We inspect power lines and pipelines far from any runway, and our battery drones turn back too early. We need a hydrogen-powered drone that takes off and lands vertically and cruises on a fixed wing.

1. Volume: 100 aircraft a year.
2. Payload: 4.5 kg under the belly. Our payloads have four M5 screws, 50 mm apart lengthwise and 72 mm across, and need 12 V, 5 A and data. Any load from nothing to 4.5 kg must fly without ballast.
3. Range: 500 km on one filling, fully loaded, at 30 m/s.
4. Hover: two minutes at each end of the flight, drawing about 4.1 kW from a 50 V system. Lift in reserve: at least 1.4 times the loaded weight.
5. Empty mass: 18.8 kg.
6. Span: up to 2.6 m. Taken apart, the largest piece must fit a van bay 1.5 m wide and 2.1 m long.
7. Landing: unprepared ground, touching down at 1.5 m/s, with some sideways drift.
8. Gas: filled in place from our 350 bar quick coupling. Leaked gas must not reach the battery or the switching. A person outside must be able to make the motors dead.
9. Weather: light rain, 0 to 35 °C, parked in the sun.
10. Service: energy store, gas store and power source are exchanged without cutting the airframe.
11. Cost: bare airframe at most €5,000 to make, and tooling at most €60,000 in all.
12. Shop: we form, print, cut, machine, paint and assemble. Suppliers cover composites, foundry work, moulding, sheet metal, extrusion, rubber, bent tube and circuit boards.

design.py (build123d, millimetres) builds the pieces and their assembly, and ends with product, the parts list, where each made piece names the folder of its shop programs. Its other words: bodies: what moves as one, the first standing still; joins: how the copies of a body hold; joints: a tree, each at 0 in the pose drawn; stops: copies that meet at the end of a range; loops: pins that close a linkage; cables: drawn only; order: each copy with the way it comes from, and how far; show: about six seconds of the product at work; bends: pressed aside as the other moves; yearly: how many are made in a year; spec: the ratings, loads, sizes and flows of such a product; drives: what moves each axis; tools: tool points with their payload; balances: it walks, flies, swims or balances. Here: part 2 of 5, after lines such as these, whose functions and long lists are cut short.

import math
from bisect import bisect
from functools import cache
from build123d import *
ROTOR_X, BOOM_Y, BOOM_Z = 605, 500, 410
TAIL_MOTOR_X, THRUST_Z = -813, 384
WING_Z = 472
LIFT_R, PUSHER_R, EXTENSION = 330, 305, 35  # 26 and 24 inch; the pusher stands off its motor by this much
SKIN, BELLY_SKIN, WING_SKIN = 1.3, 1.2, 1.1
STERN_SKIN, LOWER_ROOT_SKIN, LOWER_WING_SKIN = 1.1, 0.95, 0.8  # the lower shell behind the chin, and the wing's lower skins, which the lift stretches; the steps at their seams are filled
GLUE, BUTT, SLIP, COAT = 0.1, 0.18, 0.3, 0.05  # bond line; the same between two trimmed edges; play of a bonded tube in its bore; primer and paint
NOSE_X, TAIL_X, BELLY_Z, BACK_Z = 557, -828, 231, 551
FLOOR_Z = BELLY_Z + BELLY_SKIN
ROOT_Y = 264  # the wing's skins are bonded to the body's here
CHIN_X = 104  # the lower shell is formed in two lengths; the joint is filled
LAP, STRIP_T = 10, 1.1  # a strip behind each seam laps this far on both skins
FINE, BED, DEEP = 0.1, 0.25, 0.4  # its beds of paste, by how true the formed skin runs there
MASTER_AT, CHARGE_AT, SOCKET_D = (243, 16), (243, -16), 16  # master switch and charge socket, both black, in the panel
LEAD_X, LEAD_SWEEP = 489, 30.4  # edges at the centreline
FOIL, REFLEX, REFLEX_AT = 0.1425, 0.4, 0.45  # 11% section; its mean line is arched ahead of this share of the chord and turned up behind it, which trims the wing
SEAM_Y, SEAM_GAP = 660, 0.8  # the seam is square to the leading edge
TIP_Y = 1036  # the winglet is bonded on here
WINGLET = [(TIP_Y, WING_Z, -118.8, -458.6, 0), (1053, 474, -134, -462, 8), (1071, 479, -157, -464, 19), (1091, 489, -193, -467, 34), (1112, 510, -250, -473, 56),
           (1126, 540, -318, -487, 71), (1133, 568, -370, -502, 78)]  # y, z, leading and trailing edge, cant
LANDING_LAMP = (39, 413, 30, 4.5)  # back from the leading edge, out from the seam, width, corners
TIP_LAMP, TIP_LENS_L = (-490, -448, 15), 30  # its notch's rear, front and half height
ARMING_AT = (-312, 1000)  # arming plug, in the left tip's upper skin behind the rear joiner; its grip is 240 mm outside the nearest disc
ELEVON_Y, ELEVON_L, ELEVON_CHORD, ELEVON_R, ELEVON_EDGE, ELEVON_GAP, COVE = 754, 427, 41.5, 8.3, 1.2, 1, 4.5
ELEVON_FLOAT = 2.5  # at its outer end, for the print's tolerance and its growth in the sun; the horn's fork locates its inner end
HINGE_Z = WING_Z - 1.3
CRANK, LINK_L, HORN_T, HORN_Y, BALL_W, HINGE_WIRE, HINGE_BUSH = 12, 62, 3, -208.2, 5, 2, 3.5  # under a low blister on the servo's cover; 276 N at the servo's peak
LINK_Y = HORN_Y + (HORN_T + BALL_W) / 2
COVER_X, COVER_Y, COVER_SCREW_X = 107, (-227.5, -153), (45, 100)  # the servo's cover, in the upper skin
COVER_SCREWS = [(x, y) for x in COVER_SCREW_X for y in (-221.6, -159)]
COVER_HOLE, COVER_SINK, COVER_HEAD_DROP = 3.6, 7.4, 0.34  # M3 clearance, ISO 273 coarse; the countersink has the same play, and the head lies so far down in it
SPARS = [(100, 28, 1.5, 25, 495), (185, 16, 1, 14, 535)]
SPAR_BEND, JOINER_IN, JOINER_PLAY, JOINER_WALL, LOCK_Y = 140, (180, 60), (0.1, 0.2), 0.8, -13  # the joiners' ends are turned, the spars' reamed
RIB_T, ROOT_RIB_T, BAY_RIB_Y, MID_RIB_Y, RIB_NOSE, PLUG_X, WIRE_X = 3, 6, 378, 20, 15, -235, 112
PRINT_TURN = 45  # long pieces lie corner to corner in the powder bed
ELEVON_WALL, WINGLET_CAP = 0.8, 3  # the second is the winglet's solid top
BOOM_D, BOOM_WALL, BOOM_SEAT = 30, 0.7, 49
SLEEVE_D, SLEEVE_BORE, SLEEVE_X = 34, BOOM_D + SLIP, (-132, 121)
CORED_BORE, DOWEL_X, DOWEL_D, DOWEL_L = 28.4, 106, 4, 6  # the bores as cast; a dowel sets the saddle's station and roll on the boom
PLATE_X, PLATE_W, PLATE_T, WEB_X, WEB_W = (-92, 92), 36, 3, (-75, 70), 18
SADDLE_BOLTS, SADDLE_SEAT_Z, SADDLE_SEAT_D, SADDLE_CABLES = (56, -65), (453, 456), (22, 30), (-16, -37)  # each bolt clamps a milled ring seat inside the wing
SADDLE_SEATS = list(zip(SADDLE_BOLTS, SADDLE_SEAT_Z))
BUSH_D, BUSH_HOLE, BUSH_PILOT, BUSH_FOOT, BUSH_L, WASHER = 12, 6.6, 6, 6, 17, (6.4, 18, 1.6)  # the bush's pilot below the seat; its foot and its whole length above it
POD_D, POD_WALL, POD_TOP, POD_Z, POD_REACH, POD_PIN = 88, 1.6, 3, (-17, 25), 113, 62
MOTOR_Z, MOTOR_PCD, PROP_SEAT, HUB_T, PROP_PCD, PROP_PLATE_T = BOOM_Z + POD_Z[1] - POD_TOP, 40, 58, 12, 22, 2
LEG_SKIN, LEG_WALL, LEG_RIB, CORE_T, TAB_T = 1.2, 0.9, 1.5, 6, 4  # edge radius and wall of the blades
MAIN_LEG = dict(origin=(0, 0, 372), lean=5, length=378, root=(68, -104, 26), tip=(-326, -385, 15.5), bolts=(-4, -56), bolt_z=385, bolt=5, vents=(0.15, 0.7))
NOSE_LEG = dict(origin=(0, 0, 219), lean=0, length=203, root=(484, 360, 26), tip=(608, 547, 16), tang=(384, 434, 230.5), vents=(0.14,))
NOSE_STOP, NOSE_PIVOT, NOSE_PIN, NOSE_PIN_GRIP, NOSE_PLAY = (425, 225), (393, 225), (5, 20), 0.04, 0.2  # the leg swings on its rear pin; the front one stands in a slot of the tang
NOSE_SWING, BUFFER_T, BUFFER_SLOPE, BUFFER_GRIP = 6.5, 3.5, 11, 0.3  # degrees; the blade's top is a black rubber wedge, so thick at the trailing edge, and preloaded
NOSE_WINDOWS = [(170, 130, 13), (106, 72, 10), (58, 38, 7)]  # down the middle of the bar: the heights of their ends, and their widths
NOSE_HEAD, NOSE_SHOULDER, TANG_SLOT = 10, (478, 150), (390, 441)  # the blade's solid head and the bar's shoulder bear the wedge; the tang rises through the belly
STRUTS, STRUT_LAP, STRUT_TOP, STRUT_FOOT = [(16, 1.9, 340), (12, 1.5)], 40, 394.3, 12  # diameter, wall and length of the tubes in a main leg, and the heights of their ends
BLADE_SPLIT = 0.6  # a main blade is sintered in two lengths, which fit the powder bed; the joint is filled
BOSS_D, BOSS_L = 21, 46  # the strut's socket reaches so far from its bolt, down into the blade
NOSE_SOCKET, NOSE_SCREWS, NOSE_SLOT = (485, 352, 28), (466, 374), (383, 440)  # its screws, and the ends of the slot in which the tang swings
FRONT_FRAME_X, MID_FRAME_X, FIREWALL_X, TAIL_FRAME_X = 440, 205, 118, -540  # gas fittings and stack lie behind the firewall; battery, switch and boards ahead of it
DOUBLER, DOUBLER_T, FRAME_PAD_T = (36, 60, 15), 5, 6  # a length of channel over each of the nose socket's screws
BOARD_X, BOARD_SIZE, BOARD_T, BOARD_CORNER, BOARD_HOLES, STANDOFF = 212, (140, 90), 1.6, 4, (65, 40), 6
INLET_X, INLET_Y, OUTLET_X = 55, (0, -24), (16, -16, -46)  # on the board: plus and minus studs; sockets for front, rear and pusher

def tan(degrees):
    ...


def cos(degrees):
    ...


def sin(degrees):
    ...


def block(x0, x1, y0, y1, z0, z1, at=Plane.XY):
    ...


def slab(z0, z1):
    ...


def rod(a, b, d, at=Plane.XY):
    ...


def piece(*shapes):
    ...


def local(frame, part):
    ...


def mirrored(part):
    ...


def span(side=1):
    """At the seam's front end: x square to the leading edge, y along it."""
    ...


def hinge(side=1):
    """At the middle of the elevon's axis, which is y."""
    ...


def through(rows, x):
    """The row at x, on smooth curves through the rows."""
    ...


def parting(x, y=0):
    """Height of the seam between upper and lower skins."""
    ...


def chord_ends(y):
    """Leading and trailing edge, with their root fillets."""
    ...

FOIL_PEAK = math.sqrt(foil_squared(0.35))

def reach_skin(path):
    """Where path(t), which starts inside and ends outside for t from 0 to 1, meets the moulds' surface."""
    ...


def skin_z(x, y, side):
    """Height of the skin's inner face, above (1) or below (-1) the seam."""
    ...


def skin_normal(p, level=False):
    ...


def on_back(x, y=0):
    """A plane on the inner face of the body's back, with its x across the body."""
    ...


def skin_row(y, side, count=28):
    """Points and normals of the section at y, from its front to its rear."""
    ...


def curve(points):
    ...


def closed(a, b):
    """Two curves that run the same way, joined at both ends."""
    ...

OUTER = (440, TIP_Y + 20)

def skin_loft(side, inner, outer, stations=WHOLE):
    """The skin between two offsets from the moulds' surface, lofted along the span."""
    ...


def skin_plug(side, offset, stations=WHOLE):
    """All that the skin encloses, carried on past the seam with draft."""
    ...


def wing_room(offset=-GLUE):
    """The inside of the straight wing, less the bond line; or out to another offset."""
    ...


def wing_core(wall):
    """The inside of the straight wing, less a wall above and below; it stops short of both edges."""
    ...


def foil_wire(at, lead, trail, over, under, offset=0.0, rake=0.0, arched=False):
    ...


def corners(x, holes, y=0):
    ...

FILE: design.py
# ================================================================ seam strips
def edge_station(y, way):
    """On the wing's leading (1) or trailing (-1) edge: the seam's point, and the way inward along the chord."""
    return skin_row(y, 1)[0 if way > 0 else -1][0] - (0, 0, BUTT / 2), Vector(-way, 0, 0)


def squared_up(p):
    """The seam's point, and the way inward square to the skin."""
    return p, -skin_normal(p, True)


def flank_point(x):
    return reach_skin(lambda t: (x, 290 * t, parting(x)))


def strip_section(p, inward, paste):
    """Across a seam. Its upper half leans in with the skin, and guides the second skin home; in a sharp edge it is filled. paste: on the upper and on the lower skin."""
    along, faces, backs = inward.cross(Vector(0, 0, 1)), {1: [], -1: []}, {1: [], -1: []}
    for side in (1, -1):
        for share in (0.2, 0.4, 0.7, 1):
            q = reach_skin(lambda t: p + (inward * cos(170 * t) + Vector(0, 0, side * sin(170 * t))) * LAP * share)
            n = skin_normal(q) - along * skin_normal(q).dot(along)
            faces[side].append(q - n * paste[side < 0] / n.dot(n))
            behind = faces[side][-1] - n.normalized() * STRIP_T
            backs[side] += [behind] * (share > 0.5 or side * (behind.Z - p.Z) > STRIP_T)
    runs = [faces[1], backs[1][::-1], backs[-1], faces[-1][::-1]]
    return Wire([edge for run, onward in zip(runs, runs[1:] + runs[:1]) for edge in (Edge.make_spline(run), Edge.make_line(run[-1], onward[0]))])


def strip(stations, paste, turn=0):
    with BuildPart() as part:
        add(Solid.make_loft([strip_section(*station, paste) for station in stations]))
    return piece(part.part.rotate(Axis.Z, turn))


LEAD_TURN = 14  # as the longest strip lies in the powder bed
WAIST_X = -222  # the trailing edge's fillet runs out here
ROOT_STATIONS = (ROOT_Y + 4, 285, 305, 330, 360, 400, 440, 478)


@cache
def make_left_nose_strip():
    points = [edge_station(y, 1)[0] for y in (ROOT_Y - 4, 245, 230, 215, 200, 187, 175)] + [flank_point(x) for x in (480, 500, 520, NOSE_X - 17)]
    return strip([squared_up(p) for p in points], (BED, BED))


@cache
def make_left_waist_strip():
    points = [edge_station(y, -1)[0] for y in (244, 228, 212, 198, 185, 174, 165)] + [flank_point(x) for x in (-200, -211, WAIST_X)]
    return strip([squared_up(p) for p in points], (BED, DEEP - FINE))


@cache
def make_left_flank_strip():
    return strip([squared_up(flank_point(x)) for x in range(WAIST_X - 2, TAIL_FRAME_X + 2, -26)], (DEEP, BED))


@cache
def make_left_tail_strip():
    return strip([(flank_point(x), Vector(0, -1, 0)) for x in range(TAIL_FRAME_X - 3, TAIL_MOTOR_X + POD_TOP, -33)], (DEEP, DEEP))


@cache
def make_left_belly_strip():
    """Behind the joint of lower shell and chin, from the keel out to the root rib."""
    with BuildPart() as part:
        add(skin_plug(-1, -FINE) & block(CHIN_X - LAP, CHIN_X + LAP, GLUE / 2, ROOT_Y - ROOT_RIB_T, FLOOR_Z + FINE, WING_Z))
        add(skin_plug(-1, -FINE - STRIP_T) & slab(FLOOR_Z + FINE + STRIP_T, 600), mode=Mode.SUBTRACT)
    return part.part


@cache
def make_left_root_lead_strip():
    return strip([edge_station(y, 1) for y in (*ROOT_STATIONS, 530, 585, SEAM_Y - 16)], (BED, BED), LEAD_TURN)


@cache
def make_left_root_trail_strip():
    return strip([edge_station(y, -1) for y in ROOT_STATIONS], (BED, BED))


@cache
def make_left_wing_lead_strip():
    return strip([edge_station(y, 1) for y in (SEAM_Y + 8, 830, TIP_Y - 42)], (FINE, FINE))


WEDGE_L, WEDGE_Y = 70, ELEVON_L / 2 + 40


def make_edge_wedge():
    """Backs the trailing edge at each end of the elevon; drawn in the elevon's frame."""
    with BuildPart() as wedge:
        with BuildSketch(Plane.XZ):
            middle = hinge().from_local_coords((WING_SKIN - ELEVON_CHORD, 0, WING_Z - HINGE_Z))
            add(Face(Plane.XZ.to_local_coords(hinge().to_local_coords(strip_section(middle, hinge().x_dir, (FINE, FINE))))))
        extrude(amount=WEDGE_L / 2, both=True)
    return wedge.part


# ================================================================ wing
def spar_x(k):
    """A spar's place behind the leading edge, square to it."""
    return -SPARS[k][0] * cos(LEAD_SWEEP)


def spar_bore(k, d):
    return rod((spar_x(k), -520, 0), (spar_x(k), 600, 0), d, span())


def spar_path(k):
    return [span(-1).from_local_coords((spar_x(k), SEAM_GAP, 0)), Vector(LEAD_X - SPARS[k][0], 0, WING_Z), span().from_local_coords((spar_x(k), -SEAM_GAP, 0))]


def spar_mouths(k):
    """A plane on each end of a spar, looking into it."""
    start, knee, end = spar_path(k)
    return [Plane(p, z_dir=knee - p) for p in (start, end)]


def lock_axis(side):
    return span(side).from_local_coords((spar_x(1), side * LOCK_Y, 0))


def make_spar(k):
    d, wall = SPARS[k][1:3]
    with BuildPart() as spar:
        with BuildLine() as path:
            FilletPolyline(*spar_path(k), radius=SPAR_BEND)
        with BuildSketch(Plane(spar_path(k)[0], z_dir=spar_path(k)[1] - spar_path(k)[0])):
            Circle(d / 2)
            Circle(d / 2 - wall, mode=Mode.SUBTRACT)
        sweep(path=path.wire())
        add([Solid.make_cone(d / 2 - wall + 0.5, d / 2 - wall - 0.5, 1, mouth) for mouth in spar_mouths(k)], mode=Mode.SUBTRACT)
        if k:
            add([rod(lock_axis(side) - (0, 0, d), lock_axis(side) + (0, 0, d), 4.2) for side in (1, -1)], mode=Mode.SUBTRACT)
    return spar.part


def make_front_spar():
    return make_spar(0)


def make_rear_spar():
    return make_spar(1)


def joiner_end(k):
    """(radius, x) along the turned end, from its chamfered tip."""
    r = (SPARS[k][3] - JOINER_PLAY[k]) / 2
    return [(r - 0.35, -JOINER_IN[k]), (r, 1.5 - JOINER_IN[k]), (r, 0)]


def make_joiner(k):
    """The outer wing's spar, along x from the seam; its inner end slides into the centre section's.
    Each panel's ribs are bonded with both joiners plugged into the aircraft's own spars, which sets their spacing."""
    d, reach = SPARS[k][3:]
    with BuildPart() as joiner:
        with BuildSketch():
            Polygon((-JOINER_IN[k], d / 2 - JOINER_WALL), (reach, d / 2 - JOINER_WALL), (reach, d / 2), (0, d / 2), *[(x, r) for r, x in joiner_end(k)[::-1]], align=None)
        revolve(axis=Axis.X)
        if k:
            add(rod((LOCK_Y, 0, -d), (LOCK_Y, 0, d), 4.2), mode=Mode.SUBTRACT)
    return joiner.part


def make_front_joiner():
    return make_joiner(0)


def make_rear_joiner():
    return make_joiner(1)


def centre_rib(y, thick, nose, tail, windows):
    """A rib of the centre section, drawn as (x, z); it stops so far short of the leading and the trailing edge."""
    lead, trail = chord_ends(y)
    stations = [(lead - nose + trail + tail) / 2 + (lead - nose - trail - tail) / 2 * cos(a) for a in range(0, 181, 10)]

    def edge(side):
        faces = [[Vector(x, v, skin_z(x, v, side)) for v in (y - thick / 2, y + thick / 2)] for x in stations]
        return [(pair[0].X, side * min(side * p.Z - GLUE / abs(skin_normal(p).Z) for p in pair)) for pair in faces]

    with BuildPart() as rib:
        with BuildSketch():
            add(Face(closed(curve(edge(1)), curve(edge(-1)))))
            for behind, d, *_ in SPARS:
                with Locations((LEAD_X - behind - y * tan(LEAD_SWEEP), WING_Z)):
                    Ellipse((d / 2 + 0.15) / cos(LEAD_SWEEP) + thick / 2 * tan(LEAD_SWEEP), d / 2 + 0.075 * thick, mode=Mode.SUBTRACT)
            for x, rise, length, height in windows:
                with Locations((x, WING_Z + rise)):
                    RectangleRounded(length, height, 6, mode=Mode.SUBTRACT)
        extrude(amount=thick)
    return rib.part


def make_root_rib():
    """Under the joint of body and wing skins. It has no window behind the firewall, so that no gas gets into the wing."""
    return centre_rib(ROOT_Y, ROOT_RIB_T, 5, 8, [(188, 2, 40, 32), (284, 2, 42, 24)])


def make_bay_rib():
    """Halves the skins' span between the root and the boom."""
    return centre_rib(BAY_RIB_Y, RIB_T, RIB_NOSE + 2, 20, [(-48, -1.5, 50, 14), (30, 1, 68, 26), (121, 1, 40, 28), (210, 2, 38, 20)])


BOOM_PLUG_X, BOOM_PLUG_SIZE, BOOM_PLUG_Z = sum(SADDLE_CABLES) / 2, (42, 12), (BOOM_Z + 12, 446, 478)  # the heights: boots, mating face, socket's top
SOCKET_SLOT = (SADDLE_BOLTS[1], BOOM_PLUG_X + 15.5, 15)  # in the lower skin, from the rear seat's hole: the centres of its ends, and its width


@cache
def make_root_skin(side):
    """The centre section's skin from the body to the seam, above (1) or below (-1)."""
    with BuildPart() as skin:
        add(skin_loft(side, 0, WING_SKIN if side > 0 else LOWER_ROOT_SKIN) & block(-400, 500, ROOT_Y + BUTT / 2, SEAM_Y + 20, 400, 560))
        add(block(-500, 100, -SEAM_GAP / 2, 300, -60, 60, span()), mode=Mode.SUBTRACT)
        add([rod((x, y, 430), (x, y, 520), d) for x, y, d in root_skin_holes(side)], mode=Mode.SUBTRACT)
        if side < 0:
            with BuildSketch(Plane.XY.offset(430)):
                rear, front, width = SOCKET_SLOT
                SlotCenterPoint(((rear + front) / 2, BOOM_Y), (front, BOOM_Y), width)
            extrude(amount=40, mode=Mode.SUBTRACT)
    return skin.part


def root_skin_holes(side):
    """For the driver above; for the saddle's seats below."""
    if side > 0:
        return [*[(x, BOOM_Y, 11) for x in SADDLE_BOLTS], (lock_axis(1).X, lock_axis(1).Y, 11)]  # shut by white plugs
    return [(x, BOOM_Y, SADDLE_SEAT_D[1] + 1) for x in SADDLE_BOLTS]


ARMING_SEAT = on_back(*ARMING_AT).offset(WING_SKIN + COAT)  # its x looks outboard


def landing_room(grow):
    deep, out, width, corner = LANDING_LAMP
    with BuildPart() as room:
        with BuildSketch(span()):
            with Locations((0, out)):
                RectangleRounded(2 * (deep + grow), width + 2 * grow, corner + grow)
        extrude(amount=40, both=True)
    return room.part

@cache
def make_wing_skin(side):
    half = ELEVON_L / 2 + ELEVON_GAP
    with BuildPart() as skin:
        add(skin_loft(side, 0, WING_SKIN if side > 0 else LOWER_WING_SKIN, OUTER) & block(-600, 300, OUTER[0] + 5, TIP_Y - GLUE, 400, 560))
        add(block(-500, 100, -300, SEAM_GAP / 2, -60, 60, span()), mode=Mode.SUBTRACT)
        add([block(-80, COVE, -half, half, -30, 30, hinge()), landing_room(GLUE)], mode=Mode.SUBTRACT)
        if side > 0:
            add(block(COVE, COVER_X, *COVER_Y, -30, 30, hinge()), mode=Mode.SUBTRACT)
    return skin.part


@cache
def make_left_upper_root_skin():
    return make_root_skin(1)


@cache
def make_left_lower_root_skin():
    return make_root_skin(-1)


@cache
def make_left_upper_wing_skin():
    """Only the left one has the arming plug's hole."""
    return piece(make_wing_skin(1) - rod((0, 0, -4), (0, 0, 2), SOCKET_D + SLIP, ARMING_SEAT))


@cache
def make_left_lower_wing_skin():
    return make_wing_skin(-1)


@cache
def make_left_hardpoint():
    """An I-beam over the saddle, bonded to both spars and both skins; it is widened round each bush's foot, and holds the boom's socket."""
    (length, width), top, half, seat = BOOM_PLUG_SIZE, BOOM_PLUG_Z[2] + 0.2, 13, SADDLE_SEAT_D[1]
    bosses = [rod((x, BOOM_Y, 430), (x, BOOM_Y, z + BUSH_FOOT + 4), seat + 5) for x, z in SADDLE_SEATS]
    solid = [*[spar_bore(k, SPARS[k][1] + 6) for k in (0, 1)], rod((SADDLE_BOLTS[0], BOOM_Y, 430), (SADDLE_BOLTS[0], BOOM_Y, 520), 24), bosses[0]]
    with BuildPart() as hardpoint:
        add(wing_room() & block(SADDLE_BOLTS[1] - 12, 124, BOOM_Y - half, BOOM_Y + half, 400, 560).fuse(*bosses))
        add([(wing_core(2.5) & block(-2, 130, y, y + half, 400, 560)).cut(*solid) for y in (BOOM_Y + 2, BOOM_Y - 2 - half)], mode=Mode.SUBTRACT)
        add([spar_bore(k, SPARS[k][1] + SLIP) for k in (0, 1)], mode=Mode.SUBTRACT)
        for x, z in SADDLE_SEATS:
            steps = ((430, z + BUSH_FOOT + GLUE, seat + 2 * SLIP), (430, 520, BUSH_D + SLIP), (z + BUSH_L - GLUE, 520, WASHER[1] + 0.4))
            add([rod((x, BOOM_Y, z0), (x, BOOM_Y, z1), d) for z0, z1, d in steps], mode=Mode.SUBTRACT)
        with BuildSketch(Plane.XY.offset(430)):
            with Locations((BOOM_PLUG_X, BOOM_Y)):
                RectangleRounded(length + 0.3, width + 0.3, 3)
        extrude(amount=top - 430, mode=Mode.SUBTRACT)
        add(block(BOOM_PLUG_X - 18, BOOM_PLUG_X + 18, BOOM_Y - half - 1, BOOM_Y, top - 20, top), mode=Mode.SUBTRACT)  # the harnesses' way in
    return hardpoint.part


def make_bush():
    """Potted in the hardpoint from below. Its foot stands on the saddle's seat, at z = 0, and its tip is the saddle's pilot."""
    r, foot = BUSH_D / 2 - 0.05, SADDLE_SEAT_D[1] / 2
    with BuildPart() as bush:
        with BuildSketch(Plane.XZ):
            Polygon((0, -BUSH_PILOT), (r - 0.5, -BUSH_PILOT), (r, 0.5 - BUSH_PILOT), (r, 0), (foot, 0), (foot, BUSH_FOOT), (r, BUSH_FOOT), (r, BUSH_L - 0.5), (r - 0.5, BUSH_L), (0, BUSH_L), align=None)
        revolve(axis=Axis.Z)
        Hole(BUSH_HOLE / 2)
    return bush.part


def rib_windows(at, y, windows):
    return [at * Solid.extrude(Plane.XZ.offset(-y + 20) * Pos(x, 1) * Face(Wire.make_ellipse(length / 2, height / 2)), (0, 40, 0)) for x, length, height in windows]


PLUG_SIZE, LOCK_SEAT = (26, 11, 14), 11  # length, height, depth; the locking screw's seat above the spar's axis


def seam_rib(y0, y1, sleeves, play):
    """A rib beside the seam, with sleeves for the tubes, a bridge between them and a window for the plug."""
    with BuildPart() as rib:
        add(wing_room() & block(-322, -4, y0, y1, -40, 40, span()))
        add([rod((spar_x(k), sleeves[0], 0), (spar_x(k), sleeves[1], 0), play[k] + 4, span()) for k in (0, 1)])
        add(block(spar_x(1), spar_x(0), *sleeves, -5, 5, span()))
        add(wing_room() & block(PLUG_X - PLUG_SIZE[0], spar_x(1) + 20, y0 - RIB_T * (y0 < 0), y1 + RIB_T * (y0 > 0), -40, 40, span()))  # doubled from the rear tube past the plug
        add([spar_bore(k, play[k]) for k in (0, 1)], mode=Mode.SUBTRACT)
        add(block(PLUG_X - PLUG_SIZE[0] / 2 - 0.2, PLUG_X + PLUG_SIZE[0] / 2 + 0.2, -20, 20, -PLUG_SIZE[1] / 2 - 0.2, PLUG_SIZE[1] / 2 + 0.2, span()), mode=Mode.SUBTRACT)
        add(rib_windows(span(), 0, [(-42, 40, 20), (-280, 30, 10)]), mode=Mode.SUBTRACT)
    return rib.part


@cache
def make_left_seam_rib():
    at = Plane(lock_axis(1))
    with BuildPart() as rib:
        add(seam_rib(-SEAM_GAP / 2 - RIB_T, -SEAM_GAP / 2, (-20, -1), [s[1] + SLIP for s in SPARS]))
        add(rod((0, 0, -16), (0, 0, LOCK_SEAT), 11, at))
        add([spar_bore(1, SPARS[1][1] + SLIP), rod((0, 0, 0), (0, 0, 20), 4.5, at), rod((0, 0, 0), (0, 0, -20), 5, at)], mode=Mode.SUBTRACT)
    return local(span(), rib.part)


HOOK_Y, HOOK_L, HOOK_R, WIRE_END = -292, 9, 3, ELEVON_L / 2 + 6  # the hinge wire, in the elevon's frame


@cache
def make_left_panel_rib():
    """The hinge wire's hook lies in its face, where the centre section's rib shuts it in."""
    play = HINGE_WIRE / 2 + SLIP / 2
    with BuildPart() as rib:
        add(seam_rib(SEAM_GAP / 2, SEAM_GAP / 2 + RIB_T, (1, 14), [s[3] + SLIP for s in SPARS]))
        add(block(-5, HOOK_L + 5, HOOK_Y, HOOK_Y + 7, -4, 4, hinge()))
        add([rod((0, HOOK_Y - 5, 0), (0, HOOK_Y + 10, 0), 2 * play, hinge()), block(-play, HOOK_L + 1, HOOK_Y - 5, HOOK_Y + HOOK_R, -play - 0.05, play + 0.05, hinge())], mode=Mode.SUBTRACT)
    return local(span(), rib.part)


BEAM_X, BEAM_HALF, LUG_T, LUG_L, LUG_R, LUG_H = (10, 10 + RIB_T), ELEVON_L / 2 + 6.5, 3, 32, 4, 7
LUGS_Y = [*[HORN_Y + way * ((HORN_T + LUG_T) / 2 + SLIP) for way in (-1, 1)], MID_RIB_Y - GLUE - LUG_T / 2, ELEVON_L / 2 + ELEVON_GAP + LUG_T / 2]  # the horn's fork, the middle, the outer end
REAM = 0.03  # play of a pin in its reamed hole
SERVO_TOP_Y, SERVO_RIB_Y = LINK_Y + 7.2, -BEAM_HALF
SERVO_SEAT_Y = SERVO_TOP_Y + 12.5
PAD_Z = dict(zip(COVER_SCREW_X, (9.3, 14.5)))  # where the cover sits on the rib's bosses
SERVO_SCREWS = [(LINK_L + 10 + x, z) for x in (-24, 24) for z in (-5, 5)]


@cache
def hinge_room(offset=-GLUE, drop=0):
    """The wing's inside, in the elevon's frame."""
    return Pos(0, 0, -drop) * hinge().to_local_coords(wing_room(offset))


def hinge_skin(x, y, side):
    """Height of a skin's inner face, in the elevon's frame."""
    p = hinge().from_local_coords((x, y, 0))
    return skin_z(p.X, p.Y, side) - HINGE_Z


def cover_screw_z(x, y):
    """A countersink's rim, flush with the cover's falling face."""
    return round(hinge_skin(x - COVER_SINK / 2, y, 1) + WING_SKIN, 1)


def inner_rib(y):
    """A rib's blank, square to the hinge, from the hinge beam forward."""
    return local(hinge(), (wing_room() & block(BEAM_X[1] + GLUE, 400, y, y + RIB_T, -40, 40, hinge())) - block(-RIB_NOSE, 50, -100, 700, -40, 40, span()))


@cache
def make_left_servo_rib():
    """Carries the two lugs of the horn's fork, and frames the servo's cover."""
    (y0, y1), rear = COVER_Y, BEAM_X[1] + GLUE
    with BuildPart() as rib:
        add(inner_rib(SERVO_RIB_Y))
        add((hinge_room() & block(rear, COVER_X + 4, y0 - 4, y1 + 4, 0, 40)) - hinge_room(drop=2.5))
        add(hinge_room() & block(rear, COVER_X - 2, y1 + 0.5, y1 + 0.5 + RIB_T, -40, 40))
        add([hinge_room() & block(x, COVER_X + 4, y, y1 + 4, 6, 40) for x, y in ((COVER_X - 0.5, SERVO_RIB_Y), (COVER_X - 4, y1 + 0.5))])  # web over the leads
        add(block(0, COVER_X - 0.5, SERVO_RIB_Y + RIB_T, y1 - 1, -40, 40), mode=Mode.SUBTRACT)
        add(block(rear, LUG_L + 2, SERVO_RIB_Y + 1, LUGS_Y[1] + LUG_T, -LUG_H, LUG_H - 1))
        add([block(0, LUG_L + 0.3, y - LUG_T / 2 - GLUE, y + LUG_T / 2 + GLUE, -10, 10) for y in LUGS_Y[:2]], mode=Mode.SUBTRACT)
        for x, y in COVER_SCREWS:
            low, pad = PAD_Z[x] - 9, PAD_Z[x]
            add([rod((x, y, low), (x, y, pad), 9), block(x - 3, x + 3, y, y1 + 1 if y > LINK_Y else y + 2, low, pad)])
            add([block(x - 6.4, x + 6.4, y0, y1, pad, 40), rod((x, y, low - 1), (x, y, pad), 4)], mode=Mode.SUBTRACT)
        add([local(hinge(), spar_bore(k, SPARS[k][3] + SLIP)) for k in (0, 1)], mode=Mode.SUBTRACT)
        add(rib_windows(Plane.XY, SERVO_RIB_Y, [(WIRE_X + 1, 12, 12), (176, 34, 24), (256, 40, 20)]), mode=Mode.SUBTRACT)
    return rib.part


@cache
def make_left_servo_cover():
    """Flush with the upper skin, but for the blister over the pushrod. The servo hangs under it and lifts out with it."""
    (y0, y1), gap, case = COVER_Y, 0.4, (LINK_L - 10.3, LINK_L + 30.3)
    with BuildPart() as cover:
        add(block(COVE, COVER_X - gap, y0 + gap, y1 - gap, 5, 40) - hinge_room(0))
        add(block(18, COVER_X - 2, LINK_Y + 4, y1 - 2, 5, 40) - hinge_room(drop=0.8))
        add([block(x - 6, x + 6, y0 + gap, y1 - gap, pad, 40) for x, pad in PAD_Z.items()])
        add([block(x0, x1, SERVO_SEAT_Y, SERVO_SEAT_Y + 12, -9.5, 40) for x0, x1 in ((case[0] - 9, case[0]), (case[1], case[1] + 9))])
        add(hinge_room(WING_SKIN), mode=Mode.INTERSECT)
        for wall, start, end, mode in ((1.2, COVE, LINK_L + 20, Mode.ADD), (0, 0, LINK_L + 10, Mode.SUBTRACT)):
            with BuildSketch(Plane.YZ.offset(start)):
                with Locations((LINK_Y, 0)):
                    RectangleRounded(13.6 + 2 * wall, 2 * (CRANK + 4.3 + wall), 2 + wall)
            room = extrude(amount=end - start, mode=Mode.PRIVATE)
            add((room & slab(0, 40)) - hinge_room(WING_SKIN / 2) if wall else room, mode=mode)
        add([rod((x, SERVO_SEAT_Y - 1, z), (x, SERVO_SEAT_Y + 10, z), 2.3) for x, z in SERVO_SCREWS], mode=Mode.SUBTRACT)
        for x, y in COVER_SCREWS:
            add(rod((x, y, cover_screw_z(x, y)), (x, y, 40), COVER_SINK), mode=Mode.SUBTRACT)
            with Locations((x, y, cover_screw_z(x, y))):
                CounterSinkHole(COVER_HOLE / 2, COVER_SINK / 2, 12, 90)
    return cover.part


def make_mid_rib():
    """Drawn as (x, z) in the elevon's frame."""
    outline = Plane.XZ.offset(-MID_RIB_Y - RIB_T).to_local_coords(inner_rib(MID_RIB_Y).faces().sort_by(Axis.Y)[-1])
    with BuildPart() as rib:
        with BuildSketch():
            add(outline)
            for k in (0, 1):
                a, b = (hinge().to_local_coords(span().from_local_coords((spar_x(k), y, 0))) for y in (0, 100))
                with Locations((a.X + (b.X - a.X) * (MID_RIB_Y + RIB_T / 2 - a.Y) / (b.Y - a.Y), a.Z)):
                    Circle(SPARS[k][3] / 2 + SLIP, mode=Mode.SUBTRACT)
            for x, length, height in ((72, 56, 15), (152, 34, 20), (234, 36, 16)):
                with Locations((x, 1)):
                    SlotOverall(length, height, mode=Mode.SUBTRACT)
        extrude(amount=RIB_T, dir=(0, 0, 1))
    return rib.part


def make_hinge_beam():
    """Closes the elevon's cove; drawn along the hinge, with a mortise for each lug and a notch for the pushrod."""
    with BuildPart() as beam:
        with BuildSketch():
            Polygon(*[(end * BEAM_HALF, hinge_skin(BEAM_X[0], end * BEAM_HALF, side) - side * GLUE) for end, side in ((-1, -1), (1, -1), (1, 1), (-1, 1))], align=None)
            with Locations(*[(y, 0) for y in LUGS_Y]):
                Rectangle(LUG_T + 2 * GLUE, 2 * (LUG_R + GLUE), mode=Mode.SUBTRACT)
            with Locations((LINK_Y, CRANK - 1.5)):
                Circle(3.2, mode=Mode.SUBTRACT)
        extrude(amount=RIB_T)
    return beam.part


def make_hinge_lug():
    """Goes through the beam from the front, up to its shoulders."""
    with BuildPart() as lug:
        with BuildSketch():
            Circle(LUG_R)
            Rectangle(LUG_L, 2 * LUG_R, align=(Align.MIN, Align.CENTER))
            with Locations((LUG_L, 0)):
                Rectangle(LUG_L - BEAM_X[1] - GLUE, 2 * LUG_H, align=(Align.MAX, Align.CENTER))
            Circle((HINGE_WIRE + REAM) / 2, mode=Mode.SUBTRACT)
        extrude(amount=LUG_T)
    return lug.part


def make_hinge_wire():
    """It stands still in the lugs, and is drawn out by its hook when the wing is off."""
    with BuildPart() as wire:
        with BuildLine() as path:
            FilletPolyline((0, WIRE_END, 0), (0, HOOK_Y, 0), (HOOK_L, HOOK_Y, 0), radius=HOOK_R)
        with BuildSketch(Plane.XZ.offset(-WIRE_END)):
            Circle(HINGE_WIRE / 2)
        sweep(path=path.wire())
    return wire.part


TONGUE, HORN_EAR = [(-6, 4.8), (-26, 2.6), (-26, -1), (-6, -4.8)], 3.6


def make_horn():
    """Keyed into the elevon by its tongue; it has a bush for the hinge wire and a thread for the rod end."""
    with BuildPart() as horn:
        with BuildSketch():
            Polygon(*TONGUE, (0, TONGUE[-1][1]), (-TONGUE[-1][1], 0), (HORN_EAR, CRANK), (-HORN_EAR, CRANK), align=None)
            Circle(-TONGUE[-1][1])
            with Locations((0, CRANK)):
                Circle(HORN_EAR)
                Circle(1.5, mode=Mode.SUBTRACT)
            Circle(HINGE_BUSH / 2, mode=Mode.SUBTRACT)
        extrude(amount=HORN_T)
    return horn.part


@cache
def make_left_elevon():
    """Hollow in two cells; each leads the hinge wire on through a funnel."""
    inner, outer, middle = -ELEVON_L / 2, ELEVON_L / 2 + ELEVON_GAP - ELEVON_FLOAT, LUGS_Y[2]
    cells, rise = [(inner + 20, middle - 12), (middle + 8, outer - 10)], math.degrees(math.asin((WING_Z - HINGE_Z) / (ELEVON_CHORD - ELEVON_EDGE)))
    with BuildPart() as elevon:
        for inset, (y0, y1), mode in ((0, (inner, outer), Mode.ADD), *[(ELEVON_WALL, cell, Mode.SUBTRACT) for cell in cells]):
            tail, edge, r = ELEVON_CHORD - ELEVON_EDGE - 3 * inset, ELEVON_EDGE - 0.45 * inset, ELEVON_R - inset
            lean = math.degrees(math.asin((r - edge) / tail))
            nose, tip = (-r * sin(lean), r * cos(lean)), (-tail - edge * sin(lean), edge * cos(lean))
            with BuildSketch(Plane((0, y0, 0), x_dir=(cos(rise), 0, -sin(rise)), z_dir=(0, 1, 0))):
                with BuildLine():
                    ThreePointArc(nose, (r, 0), (nose[0], -nose[1]))
                    Line((nose[0], -nose[1]), (tip[0], -tip[1]))
                    ThreePointArc((tip[0], -tip[1]), (-tail - edge, 0), tip)
                    Line(tip, nose)
                make_face()
            extrude(amount=y1 - y0, dir=(0, 1, 0), mode=mode)
        add([Solid.make_cone(6, HINGE_WIRE / 2, 6, Plane((0, y1, 0), z_dir=(0, 1, 0))) for _, y1 in cells], mode=Mode.SUBTRACT)
        add([rod((x, inner - 1, z), (x, outer + 1, z), d) for x, z, d in ((0, 0, HINGE_WIRE + SLIP), (-14, 0.4, 5))], mode=Mode.SUBTRACT)  # the second lets the powder out
        notches = [(inner - 1, LINK_Y + BALL_W / 2 + 0.7), (middle - LUG_T / 2 - 1.5, middle + LUG_T / 2 + 1.5)]
        add([block(TONGUE[0][0] - GLUE, 10, *notch, -10, 10) for notch in notches], mode=Mode.SUBTRACT)
        with BuildSketch(Plane.XZ.offset(-HORN_Y)):
            Polygon(*[(x - GLUE * (x < TONGUE[0][0]), z + math.copysign(GLUE, z)) for x, z in TONGUE], align=None)
        extrude(amount=HORN_T / 2 + GLUE, both=True, mode=Mode.SUBTRACT)
    return piece(elevon.part.rotate(Axis.Z, PRINT_TURN))


@cache
def winglet_body(inside):
    """The upturned tip, lofted through its rows; inside: the room in it."""
    rows = [(k, *row) for k, row in enumerate(WINGLET)]
    wires = []
    for k in range(13):
        y, z, lead, trail, cant = through(rows, k / 2)
        chord, slim = lead - trail, 1 - 0.02 * k
        at = Plane((0, y, z), x_dir=(1, 0, 0), z_dir=(0, -cos(cant), -sin(cant)))
        wires.append(foil_wire(at, lead - inside * k * 0.3, trail, *[2 * FOIL_PEAK * chord * FOIL * slim] * 2, offset=0 if inside else WING_SKIN, arched=True))
    return Solid.make_loft(wires)


def tip_plane(side=1):
    """At the tip lamp, with z up the winglet."""
    y, z, _, _, cant = WINGLET[4]
    return Plane((0, side * (y + 1), z + 1.5), x_dir=(1, 0, 0), z_dir=(0, side * cos(cant), sin(cant)))


def tip_room(grow):
    rear, front, half = TIP_LAMP
    return block(rear, front + grow, -20, 20, -half - grow, half + grow, tip_plane())


LAMP_SEATS = [Plane(span().from_local_coords((-LANDING_LAMP[0], LANDING_LAMP[1], 1)), z_dir=span().x_dir), Plane(tip_plane().origin + (TIP_LAMP[1], 0, 0), z_dir=(-1, 0, 0))]
LAMP_D = (10, 3)
WINGLET_TILT, WINGLET_TURN = -38, -10  # as it lies in the powder bed


@cache
def make_left_winglet():
    posts = [block(spar_x(k) - SPARS[k][3] / 2 - 2.5, spar_x(k) + SPARS[k][3] / 2 + 2.5, 0, 700, -40, 40, span()) for k in (0, 1)]  # round the joiners' ends
    with BuildPart() as winglet:
        add(winglet_body(0))
        add((winglet_body(1) & block(-600, 0, TIP_Y + 2, 1200, 400, WINGLET[-1][1] - WINGLET_CAP)) - tip_room(1.7), mode=Mode.SUBTRACT)
        add(wing_room() & block(-418, -121, TIP_Y - 6, TIP_Y + 1, 400, 560))  # spigot
        add((wing_core(2) & block(-408, -131, TIP_Y - 7, TIP_Y + 3, 400, 560)).cut(*posts), mode=Mode.SUBTRACT)
        add([rod((spar_x(k), 350, 0), (spar_x(k), SPARS[k][4] + 2, 0), SPARS[k][3] + SLIP, span()) for k in (0, 1)], mode=Mode.SUBTRACT)
        add([tip_room(GLUE), rod((0, 0, -4), (0, 0, 1), 3, LAMP_SEATS[1])], mode=Mode.SUBTRACT)
    return piece(winglet.part.rotate(Axis.X, WINGLET_TILT).rotate(Axis.Z, WINGLET_TURN))


def lens(k, body):
    """The lamp's bore ends in a point, which prints without support."""
    radius, depth = LAMP_D[k] / 2 + GLUE, 2 * LAMP_D[k] + 1
    with BuildPart() as part:
        add(body)
        add(rod((0, 0, -1), (0, 0, depth), 2 * radius, LAMP_SEATS[k]), mode=Mode.SUBTRACT)
        add(LAMP_SEATS[k].offset(depth) * Solid.make_cone(radius, 0, 1.8 * radius), mode=Mode.SUBTRACT)
    return part.part


@cache
def make_left_landing_lens():
    """Cored from behind, round a boss for the lamp; the core ends in a gable, which prints without support."""
    (deep, out, width, corner), wall, ridge = LANDING_LAMP, 2, 11.5
    with BuildPart() as core:
        with BuildSketch(span() * Plane.XZ.offset(-out)):
            Polygon((-ridge, 0), (-ridge - deep, 0.9 * deep), (-ridge - deep, -0.9 * deep), align=None)
        extrude(amount=width / 2 - corner - wall / 2, both=True)
        add(wing_room(WING_SKIN - wall), mode=Mode.INTERSECT)
        add(rod((0, 0, -10), (0, 0, deep), LAMP_D[0] + 1.5 * wall, LAMP_SEATS[0]), mode=Mode.SUBTRACT)
    return local(span(), lens(0, (wing_room(WING_SKIN) & landing_room(0)) - core.part))


@cache
def make_left_tip_lens():
    return local(tip_plane(), lens(1, winglet_body(0) & tip_room(0) & block(TIP_LAMP[1] - TIP_LENS_L, 0, 0, 1200, 400, 600)))


# ================================================================ booms and legs
def leg_plane(leg):
    return Plane(leg["origin"], x_dir=(cos(leg["lean"]), 0, -sin(leg["lean"])), z_dir=(sin(leg["lean"]), 0, cos(leg["lean"])))


def leg_row(leg, z):
    """Leading edge, trailing edge and thickness, at z in the leg's plane (0 at its root, negative below)."""
    return [a + (a - b) * z / leg["length"] for a, b in zip(leg["root"], leg["tip"])]


def leg_rake(leg):
    return abs(sum(leg["root"][:2]) - sum(leg["tip"][:2])) / 2 / leg["length"]


def leg_body(leg, z0, z1, inset=0.0):
    """The leg's blade between two heights, less an inset."""
    wires, edge = [], LEG_SKIN * math.hypot(1, leg_rake(leg))
    for z in (z0, z1):
        lead, trail, thick = leg_row(leg, z)
        wires.append(foil_wire(Plane.XY.offset(z), lead - edge, trail + edge, *[thick - 2 * LEG_SKIN] * 2, LEG_SKIN - inset, leg_rake(leg)))
    return Solid.make_loft(wires)


def leg_point(leg, share, z):
    """The point at a share of the blade's chord, at z in the leg's plane."""
    lead, trail, _ = leg_row(leg, z)
    return leg_plane(leg).from_local_coords((lead - share * (lead - trail), 0, z))


def leg_vents(leg, z0, z1, d=5):
    """The ways out for the powder, down a blade."""
    return [rod(leg_point(leg, share, z0), leg_point(leg, share, z1), d) for share in leg["vents"]]


def leg_blade(leg, ribs, sleeves, core):
    """A hollow blade, whose ribs and sleeves are bonded on the leg's core. ribs: at these shares of the leg's length; the first and the last are its ends."""
    at, (top, *inner, foot) = leg_plane(leg), [-share * leg["length"] for share in ribs]
    webs = [at * slab(z - LEG_RIB / 2, z + LEG_RIB / 2) for z in inner]
    with BuildPart() as blade:
        add(at * leg_body(leg, foot + GLUE, top - GLUE))
        add((at * leg_body(leg, foot + LEG_RIB, top - LEG_RIB, LEG_WALL)).cut(*webs, *sleeves), mode=Mode.SUBTRACT)
        add(core + leg_vents(leg, top + 5, foot - 5), mode=Mode.SUBTRACT)
    return blade.part


def leg_peg(leg, share):
    """It enters the rear vent of the blade above, and clocks the piece."""
    return leg_vents(leg, -share * leg["length"] - 3, -share * leg["length"] + 3, 4.2)[-1]


STRUT_BOLT = Vector(MAIN_LEG["bolts"][0], 0, MAIN_LEG["bolt_z"])
STRUT_WAY = (leg_point(MAIN_LEG, 0.38, -MAIN_LEG["length"]) - STRUT_BOLT).normalized()
STRUT = Plane(STRUT_BOLT, x_dir=STRUT_WAY, z_dir=(0, 1, 0))  # x runs down the main leg's strut, from its cross bolt
STRUT_X = [(z - STRUT_BOLT.Z) / STRUT_WAY.Z for z in (STRUT_TOP, STRUT_FOOT)]
STRUT_JOINT = STRUT_X[0] + STRUTS[0][2]
TAB = [(-62, 390.5), (-75, 377), (-47, 374), (-47, 390.5)]  # for the rear bolt


def along_strut(x0, x1, d):
    return rod((x0, 0, 0), (x1, 0, 0), d, STRUT)


def make_strut():
    """Carries the main leg's load from the foot into the saddle, and is its spring: 114 N sideways on the foot gives 210 MPa. Its mitred head lies under the boom."""
    d, wall, _ = STRUTS[0]
    with BuildPart() as strut:
        with BuildSketch(Plane.YZ.offset(STRUT_X[0] - d)):
            Circle(d / 2)
            Circle(d / 2 - wall, mode=Mode.SUBTRACT)
        extrude(amount=STRUT_JOINT - STRUT_X[0] + d)
        add([STRUT.to_local_coords(slab(STRUT_TOP, 500)), rod((0, 0, -d), (0, 0, d), MAIN_LEG["bolt"] + 0.2)], mode=Mode.SUBTRACT)
    return strut.part


def make_lower_strut():
    d, wall = STRUTS[1]
    with BuildPart() as strut:
        with BuildSketch(Plane.YZ.offset(STRUT_JOINT - STRUT_LAP)):
            Circle(d / 2)
            Circle(d / 2 - wall, mode=Mode.SUBTRACT)
        extrude(amount=STRUT_X[1] - STRUT_JOINT + STRUT_LAP)
    return strut.part


STRUT_ROOM = [along_strut(0, BOSS_L + 1, BOSS_D + 0.5), along_strut(0, STRUT_JOINT + 0.3, STRUTS[0][0] + SLIP), along_strut(0, STRUT_X[1], STRUTS[1][0] + SLIP)]


def make_upper_blade():
    sleeves = [along_strut(a, b, STRUTS[0][0] + 2) for a, b in ((BOSS_L, BOSS_L + 50), (STRUT_JOINT - 45, STRUT_JOINT))]
    with BuildPart() as blade:
        add(leg_blade(MAIN_LEG, (0, 0.11, BLADE_SPLIT), sleeves, STRUT_ROOM))
        with BuildSketch(Plane.XZ):
            Polygon(*TAB, align=None)
            with Locations((MAIN_LEG["bolts"][1], MAIN_LEG["bolt_z"])):
                Circle(MAIN_LEG["bolt"] / 2 + 0.2, mode=Mode.SUBTRACT)
        extrude(amount=TAB_T / 2, both=True)
    return blade.part


def make_lower_blade():
    top = -BLADE_SPLIT * MAIN_LEG["length"]
    sleeves = [along_strut(STRUT_JOINT - 40, STRUT_JOINT + 5, STRUTS[0][0] + 2.4), along_strut(STRUT_X[1] - 45, STRUT_X[1], STRUTS[1][0] + 2.2)]
    with BuildPart() as blade:
        add(leg_blade(MAIN_LEG, (BLADE_SPLIT, 1), sleeves, STRUT_ROOM))
        add([leg_vents(MAIN_LEG, top + 4, top - 6, 7)[-1] & leg_plane(MAIN_LEG) * slab(top - LEG_RIB, top - GLUE), leg_peg(MAIN_LEG, BLADE_SPLIT)])
    return local(STRUT, blade.part)


def nose_bar(play=0.0):
    """The nose leg's bar below the socket, as (x, z)."""
    (x0, x1, _), z, toe = NOSE_LEG["tang"], NOSE_LEG["origin"][2], -NOSE_LEG["length"] - 8 - play
    rear, front = (leg_point(NOSE_LEG, share, toe) for share in (0.62, 0.3))
    return [(x1 + play, z), (x0 - play, z), (rear.X - play, rear.Z), (front.X + play, front.Z)]


def buffer_z(x):
    """Height of the nose blade's sloping top, on which the buffer lies."""
    return NOSE_LEG["origin"][2] - BUFFER_T - (x - NOSE_LEG["root"][1]) * tan(BUFFER_SLOPE)


def over_blade(drop):
    """All above that top, lowered by drop."""
    return block(0, 600, -50, 50, 0, 100, Plane((0, 0, buffer_z(0) - drop), x_dir=(cos(BUFFER_SLOPE), 0, -sin(BUFFER_SLOPE)), z_dir=(sin(BUFFER_SLOPE), 0, cos(BUFFER_SLOPE))))


def nose_shoulder(play=0.0):
    """The bar's shoulder, flush with the blade's top, as (x, z)."""
    (front, low), rear = NOSE_SHOULDER, NOSE_STOP[0]
    return [(rear, buffer_z(rear) + play), (front + play, low), (front + play, buffer_z(front) + play)]


def nose_bar_room():
    with BuildPart() as room:
        with BuildSketch(Plane.XZ):
            Polygon(*nose_bar(SLIP), align=None)
            Polygon(*nose_shoulder(SLIP), align=None)
        extrude(amount=(CORE_T + SLIP) / 2, both=True)
    return room.part


def make_nose_leg_core():
    """A tapered leaf with a tang, drawn as (x, z): 114 N sideways on the foot gives 140 MPa, and 1100 N upward 135 MPa."""
    (x0, x1, top), bar, hole = NOSE_LEG["tang"], nose_bar(), NOSE_PIN[0] + NOSE_PIN_GRIP
    with BuildPart() as core:
        with BuildSketch():
            Polygon(*bar[1:], bar[0], (x1, top), (x0, top), align=None)
            Polygon(*nose_shoulder(), align=None)
            with Locations(NOSE_PIVOT):
                Circle((hole + 2 * REAM) / 2, mode=Mode.SUBTRACT)
            for top, low, width in NOSE_WINDOWS:
                a, b = (Vector(sum(p[0] + (q[0] - p[0]) * (z - p[1]) / (q[1] - p[1]) for p, q in zip(bar[:2], bar[:1:-1])) / 2, z) for z in (top, low))
                SlotCenterPoint((a + b) / 2, b, width, mode=Mode.SUBTRACT)
            SlotArc(Edge.make_circle(NOSE_STOP[0] - NOSE_PIVOT[0], Plane(NOSE_PIVOT), -NOSE_SWING, 0), hole + 2 * REAM, mode=Mode.SUBTRACT)
        extrude(amount=CORE_T)
    return core.part


def make_nose_blade():
    return leg_blade(NOSE_LEG, (0, 0.5, 0.94, 1), [over_blade(NOSE_HEAD)], [nose_bar_room(), over_blade(0)])


def buffer_slot():
    """The bar's way through the buffer; it widens downward."""
    (x1, z), (x0, _), _, (toe, low) = nose_bar(1)
    with BuildPart() as slot:
        with BuildSketch(Plane.XZ):
            Polygon((x0, z + 1), (x0, low), (toe, low), (x1, z), (x1, z + 1), align=None)
        extrude(amount=CORE_T / 2 + 0.5, both=True)
    return slot.part


def make_nose_buffer():
    """The nose leg's spring, 75 Shore A, bonded on the blade: it gives the foot 24 mm of travel, and takes a touchdown at 1.5 m/s with about 1100 N."""
    with BuildPart() as buffer:
        add((leg_plane(NOSE_LEG) * leg_body(NOSE_LEG, -40, BUFFER_GRIP)) & over_blade(-GLUE))
        add(buffer_slot(), mode=Mode.SUBTRACT)
    return buffer.part


def shoe(leg, core):
    sole = leg_point(leg, 0.42, -leg["length"] - (25 if leg["lean"] else 16)).X
    with BuildPart() as part:
        add((leg_plane(leg) * leg_body(leg, -leg["length"] - 40, -leg["length"])) & slab(0, 60))
        add(leg_peg(leg, 1))
        add(core, mode=Mode.SUBTRACT)
        with BuildSketch():
            with Locations((sole, 0)):
                Ellipse(12, 4)
        extrude(amount=4, mode=Mode.SUBTRACT)
    return part.part


def make_shoe():
    return shoe(MAIN_LEG, along_strut(0, STRUT_X[1] + GLUE, STRUTS[1][0] + SLIP))


def make_nose_shoe():
    return shoe(NOSE_LEG, nose_bar_room())


def cross_bolts(leg, places):
    """Each bolt's head passes the near cheek, and clamps the leg's tang on the far one."""
    d, z = leg["bolt"], leg["bolt_z"]
    return [rod((x, 0, z), (x, y, z), size) for x in places for y, size in ((-20, 2 * d), (20, d))]


def socket_outline():
    lead, trail, thick = NOSE_SOCKET
    return foil_wire(Plane.XY, lead - 2, trail + 2, thick - 4, thick - 4, 2)


def make_nose_socket():
    """A clevis for the leg's tang; both pins pass both its cheeks."""
    x0, x1 = NOSE_SLOT
    with BuildPart() as socket:
        with BuildSketch(Plane.XY.offset(NOSE_LEG["origin"][2])):
            add(Face(socket_outline()))
            with Locations(((x0 + x1) / 2, 0)):
                SlotCenterToCenter(x1 - x0, CORE_T + NOSE_PLAY, mode=Mode.SUBTRACT)
            with Locations(*[(x, 0) for x in NOSE_SCREWS]):
                Circle(2, mode=Mode.SUBTRACT)
        extrude(amount=BELLY_Z - NOSE_LEG["origin"][2], dir=(0, 0, 1))
        add([rod((x, -20, z), (x, 20, z), NOSE_PIN[0]) for x, z in (NOSE_STOP, NOSE_PIVOT)], mode=Mode.SUBTRACT)
    return socket.part

def make_doubler():
    """Takes the nose leg's load to the rails, which its flanges are bonded to."""
    long, wide, high = DOUBLER
    with BuildPart() as doubler:
        with BuildSketch(Plane.YZ):
            Rectangle(wide, high, align=(Align.CENTER, Align.MIN))
            with Locations((0, DOUBLER_T)):
                Rectangle(wide - 2 * DOUBLER_T, high, align=(Align.CENTER, Align.MIN), mode=Mode.SUBTRACT)
        extrude(amount=long / 2, both=True)
        Hole(2.25)
    return doubler.part


def saddle_top(x):
    """Just under the wing, over the plate's width."""
    return min(skin_z(x, BOOM_Y + y, -1) for y in (-PLATE_W / 2, 0, PLATE_W / 2)) - LOWER_ROOT_SKIN - 4 * GLUE


def under_wing(drop):
    """All above the wing's lower face, lowered by drop."""
    a, b = PLATE_X[0] - 6, PLATE_X[1] + 6
    edge = curve([(x, -30, saddle_top(x) - drop) for x in (a + (b - a) * k / 6 for k in range(7))])
    return Solid.extrude(Face(Wire([edge, *Wire.make_polygon([edge @ 1, (b, -30, 500), (a, -30, 500), edge @ 0], close=False).edges()])), (0, 60, 0))


def inside_corners(part):
    """The sharp hollow edges of a casting."""
    edges = []
    for edge in part.edges():
        normals = [face.normal_at(edge @ 0.5) for face in part.faces() if edge in face.edges()]
        if len(normals) == 2 and normals[0].dot(normals[1]) < cos(10) and part.solid().is_inside(edge @ 0.5 + (normals[0] - normals[1]).normalized() * 0.05):
            edges.append(edge)
    return edges


def saddle_blank(stock=0):
    """Plate, web, sleeve, leg socket and seats, with no hollow; stock: what the mill takes off the seats."""
    with BuildPart() as blank:
        with BuildSketch(Plane.XY.offset(BOOM_Z + 30)):
            SlotOverall(PLATE_X[1] - PLATE_X[0], PLATE_W)
        extrude(amount=30)
        add(under_wing(PLATE_T) & blank.part, mode=Mode.REPLACE)
        with BuildSketch(Plane.XY.offset(BOOM_Z + 8)):
            with Locations((sum(WEB_X) / 2, 0)):
                SlotOverall(WEB_X[1] - WEB_X[0], WEB_W)
        extrude(amount=50)
        add(under_wing(0), mode=Mode.SUBTRACT)
        add(rod((SLEEVE_X[0], 0, BOOM_Z), (SLEEVE_X[1], 0, BOOM_Z), SLEEVE_D))
        add((leg_plane(MAIN_LEG) * leg_body(MAIN_LEG, 0, 45)) & slab(300, BOOM_Z - 7))
        fillet(inside_corners(blank.part), 1.5)
        add([along_strut(4, BOSS_L, BOSS_D), *[rod((x, 0, saddle_top(x) - PLATE_T / 2), (x, 0, z + stock), SADDLE_SEAT_D[1]) for x, z in SADDLE_SEATS]])
    return blank.part


def seat_hollow(x, z):
    """The relief inside a seat's ring, and the hole for the bush's pilot."""
    return rod((x, 0, z - 1), (x, 0, BOOM_Z + 70), SADDLE_SEAT_D[0]) + rod((x, 0, z - BUSH_PILOT - 0.5), (x, 0, z), BUSH_D + SLIP)


def saddle_hollows():
    """The cored bore; the plug's well above; the tab's slot and the socket's pocket below."""
    x0, x1, top = TAB[1][0] - 1, TAB[2][0] + 3, TAB[0][1] + 0.7
    with BuildPart() as well:
        with BuildSketch(Plane.XY.offset(BOOM_Z)):
            with Locations((sum(SADDLE_BOLTS) / 2, 0)):
                RectangleRounded(88, WEB_W - 5, 3)
        extrude(amount=70)
    with BuildPart() as pocket:
        with BuildSketch(Plane.XY.offset(340)):
            with Locations(((x0 + x1) / 2, -SLIP)):
                RectangleRounded(x1 - x0, TAB_T + 2 * SLIP, 1.2)
            with Locations((36, 0)):
                SlotOverall(46, 17)
        extrude(amount=top - 340)
        fillet(pocket.faces().sort_by(Axis.Z)[-2:].edges(), 0.6)
    return rod((SLEEVE_X[0] - 30, 0, BOOM_Z), (SLEEVE_X[1] + 30, 0, BOOM_Z), CORED_BORE), well.part, pocket.part


def lead_in(at, way, d):
    """The chamfer at a bore's mouth."""
    return Solid.make_cone(d / 2 + 0.5, d / 2 - 0.5, 1, Plane(at, z_dir=way))


STRUT_BORE, STRUT_BOLT_Y, SADDLE_THREAD = STRUTS[0][0] + 0.1, -12.5, (12, 14.5)  # the last: depth of thread and of drill, under a pilot's hole


def make_saddle():
    """Cast, and heat treated to T6. With 8 kN in each bolt, 114 N sideways on the foot gives 38 MPa on the seats; they stay shut up to 92 N m of roll."""
    (x0, x1), (x, _, z) = SLEEVE_X, STRUT_BOLT
    with BuildPart() as saddle:
        add(saddle_blank())
        add([*saddle_hollows()[1:], rod((x0, 0, BOOM_Z), (x1, 0, BOOM_Z), SLEEVE_BORE), along_strut(-30, BOSS_L, STRUT_BORE)], mode=Mode.SUBTRACT)
        add([lead_in((x0, 0, BOOM_Z), (1, 0, 0), SLEEVE_BORE), lead_in((x1, 0, BOOM_Z), (-1, 0, 0), SLEEVE_BORE), lead_in(STRUT_BOLT + STRUT_WAY * BOSS_L, -STRUT_WAY, STRUT_BORE)], mode=Mode.SUBTRACT)
        add([rod((x, y0, z), (x, y1, z), d) for y0, y1, d in ((-20, 0, 5.2), (0, 20, 5))], mode=Mode.SUBTRACT)
        add(Solid.make_cone(7.65, 2.6, 5.05, Plane((x, STRUT_BOLT_Y - 2, z), z_dir=(0, 1, 0))), mode=Mode.SUBTRACT)
        add([*cross_bolts(MAIN_LEG, MAIN_LEG["bolts"][1:]), rod((DOWEL_X, 0, BOOM_Z), (DOWEL_X, 0, BOOM_Z + 25), DOWEL_D + REAM)], mode=Mode.SUBTRACT)
        for x, seat in SADDLE_SEATS:
            add([seat_hollow(x, seat), *[rod((x, 0, seat - BUSH_PILOT - 0.5 - deep), (x, 0, seat), d) for deep, d in zip(SADDLE_THREAD, (6, 5))]], mode=Mode.SUBTRACT)
    return saddle.part


BOOM_HALF, PIN_HOLE, BOOT_D = ROTOR_X - BOOM_SEAT, 4.1, 12
BOOM_HOLES = [*[(x, BOOT_D) for x in SADDLE_CABLES], *[(x, PIN_HOLE) for x in (DOWEL_X, ROTOR_X - POD_PIN, POD_PIN - ROTOR_X)]]  # from one jig, so that saddle and pods are clocked alike


def make_boom():
    with BuildPart() as boom:
        with BuildSketch(Plane.YZ):
            Circle(BOOM_D / 2)
            Circle(BOOM_D / 2 - BOOM_WALL, mode=Mode.SUBTRACT)
        extrude(amount=BOOM_HALF, both=True)
        add([rod((x, 0, 0), (x, 0, BOOM_D), d) for x, d in BOOM_HOLES], mode=Mode.SUBTRACT)
    return boom.part


POD_BOSS_Z, POD_VENTS = 21, (34, 10, 6)


def pod_blank():
    with BuildPart() as blank:
        with BuildSketch(Plane.XY.offset(POD_Z[0])):
            Circle(POD_D / 2)
        extrude(amount=POD_Z[1] - POD_Z[0])
        fillet(blank.faces().sort_by(Axis.Z)[-1].edges(), 2)
        add([rod((30, 0, 0), (POD_REACH, 0, 0), SLEEVE_D - 0.8), rod((POD_REACH - 8, 0, 0), (POD_REACH, 0, 0), SLEEVE_D + 2), rod((POD_PIN, 0, 0), (POD_PIN, 0, POD_BOSS_Z), 10)])
        fillet(inside_corners(blank.part), 1)
    return blank.part


def pod_hollows():
    """The motor's room, and the cored way through the boom's socket; the speed controller slides out through it."""
    room = rod((0, 0, POD_Z[0] - 30), (0, 0, POD_Z[1] - POD_TOP), POD_D - 2 * POD_WALL)
    return room.fillet(1.5, room.faces().sort_by(Axis.Z)[-1].edges()), rod((30, 0, 0), (POD_REACH + 30, 0, 0), CORED_BORE)


def make_pod():
    """The lift motor's cup, with the boom's socket along x; cast, and heat treated to T6."""
    with BuildPart() as pod:
        add(pod_blank())
        add([*pod_hollows(), rod((BOOM_SEAT, 0, 0), (POD_REACH, 0, 0), SLEEVE_BORE), lead_in((POD_REACH, 0, 0), (-1, 0, 0), SLEEVE_BORE)], mode=Mode.SUBTRACT)
        add(Solid.make_cone(SLEEVE_BORE / 2, SLEEVE_BORE / 2 - 2, 2 * tan(31), Plane((BOOM_SEAT, 0, 0), z_dir=(-1, 0, 0))), mode=Mode.SUBTRACT)  # the boom's seat
        with Locations((0, 0, POD_Z[1])):
            with PolarLocations(MOTOR_PCD / 2, 4, 45):
                Hole(2.25, 5)
            with PolarLocations(POD_VENTS[0], POD_VENTS[2], 30):  # cooling air
                Hole(POD_VENTS[1] / 2, 5)
        with Locations((POD_PIN, 0, POD_BOSS_Z)):
            Hole(PIN_HOLE / 2, 12)
    return pod.part


STATOR_D, GUARD_Z = 56, -14


def make_lead_guard():
    """A slotted tray round the stator's base, drawn about the motor: the leads, their plugs and their slack lie in it, over the bell."""
    bore, rim = STATOR_D / 2 + GLUE, POD_D / 2 - POD_WALL - SLIP
    with BuildPart() as guard:
        with BuildSketch(Plane.XZ):
            Polygon((bore, -0.5), (bore, GUARD_Z - 1), (rim, GUARD_Z - 1), (rim, GUARD_Z), (bore + 1, GUARD_Z), (bore + 1, -0.5), align=None)
        revolve(axis=Axis.Z)
        with BuildSketch(Plane.XY.offset(GUARD_Z)):
            with PolarLocations((bore + rim + 1) / 2, 27, 30, 300, endpoint=True):
                SlotOverall(8.5, 3.2)
        extrude(amount=-2, mode=Mode.SUBTRACT)
        add(block(0, bore + 1.5, -8.4, 8.4, GUARD_Z - 2, -6.8), mode=Mode.SUBTRACT)
    return guard.part


def make_propeller_plate():
    with BuildPart() as plate:
        with BuildSketch():
            Circle(16)
            Circle(2.25, mode=Mode.SUBTRACT)
            with PolarLocations(PROP_PCD / 2, 4, 45):
                Circle(1.7, mode=Mode.SUBTRACT)
        extrude(amount=PROP_PLATE_T)
    return plate.part


PILOT, EXTENSION_D, EXTENSION_BORE = (10, 4), 30, 27  # the pilot of a motor's boss: diameter, length
EXTENSION_HOLES = (10, 7)  # to lighten it: pitch radius, diameter


def make_extension():
    """Sets the pusher back from the rear rotors' discs. It has the motor's pilot, and a bore for it."""
    d, long = PILOT
    with BuildPart() as extension:
        with BuildSketch(Plane.XZ):
            Polygon((0, 0), (EXTENSION_D / 2, 0), (EXTENSION_D / 2, -EXTENSION), (d / 2, -EXTENSION), (d / 2, 0.5 - EXTENSION - long), (d / 2 - 0.5, -EXTENSION - long), (0, -EXTENSION - long), align=None)
        revolve(axis=Axis.Z)
        Hole(d / 2 + 0.05, EXTENSION_BORE)
        with PolarLocations(PROP_PCD / 2, 4, 45):
            Hole(1.6)
        with PolarLocations(EXTENSION_HOLES[0], 4):
            Hole(EXTENSION_HOLES[1] / 2)
    return extension.part


STUD_PITCH, STUD_ROWS, STUD_HOLE = 2.54, 6, 1.5  # the two studs' press-fit pins


def make_board():
    """Power distribution: the bus through five fuses to the speed controllers, its current sensor and the CAN hub."""
    with BuildPart() as board:
        with BuildSketch():
            RectangleRounded(*BOARD_SIZE, BOARD_CORNER)
            with Locations(*corners(0, BOARD_HOLES)):
                Circle(1.6, mode=Mode.SUBTRACT)
            with Locations(*[(INLET_X, y) for y in INLET_Y]):
                with GridLocations(STUD_PITCH, STUD_PITCH, STUD_ROWS, STUD_ROWS):
                    Circle(STUD_HOLE / 2, mode=Mode.SUBTRACT)
        extrude(amount=BOARD_T)
    return board.part


# ================================================================ right-hand pieces
def make_right_upper_root_skin():
    return mirrored(make_left_upper_root_skin())


def make_right_lower_root_skin():
    return mirrored(make_left_lower_root_skin())


def make_right_upper_wing_skin():
    return mirrored(make_wing_skin(1))


def make_right_lower_wing_skin():
    return mirrored(make_left_lower_wing_skin())


def make_right_hardpoint():
    return mirrored(make_left_hardpoint())


def make_right_seam_rib():
    return mirrored(make_left_seam_rib())


def make_right_panel_rib():
    return mirrored(make_left_panel_rib())


def make_right_servo_rib():
    return mirrored(make_left_servo_rib())


def make_right_servo_cover():
    return mirrored(make_left_servo_cover())


def make_right_elevon():
    return mirrored(make_left_elevon())


def make_right_winglet():
    return mirrored(make_left_winglet())


def make_right_landing_lens():
    return mirrored(make_left_landing_lens())


def make_right_tip_lens():
    return mirrored(make_left_tip_lens())


def make_right_nose_strip():
    return mirrored(make_left_nose_strip())
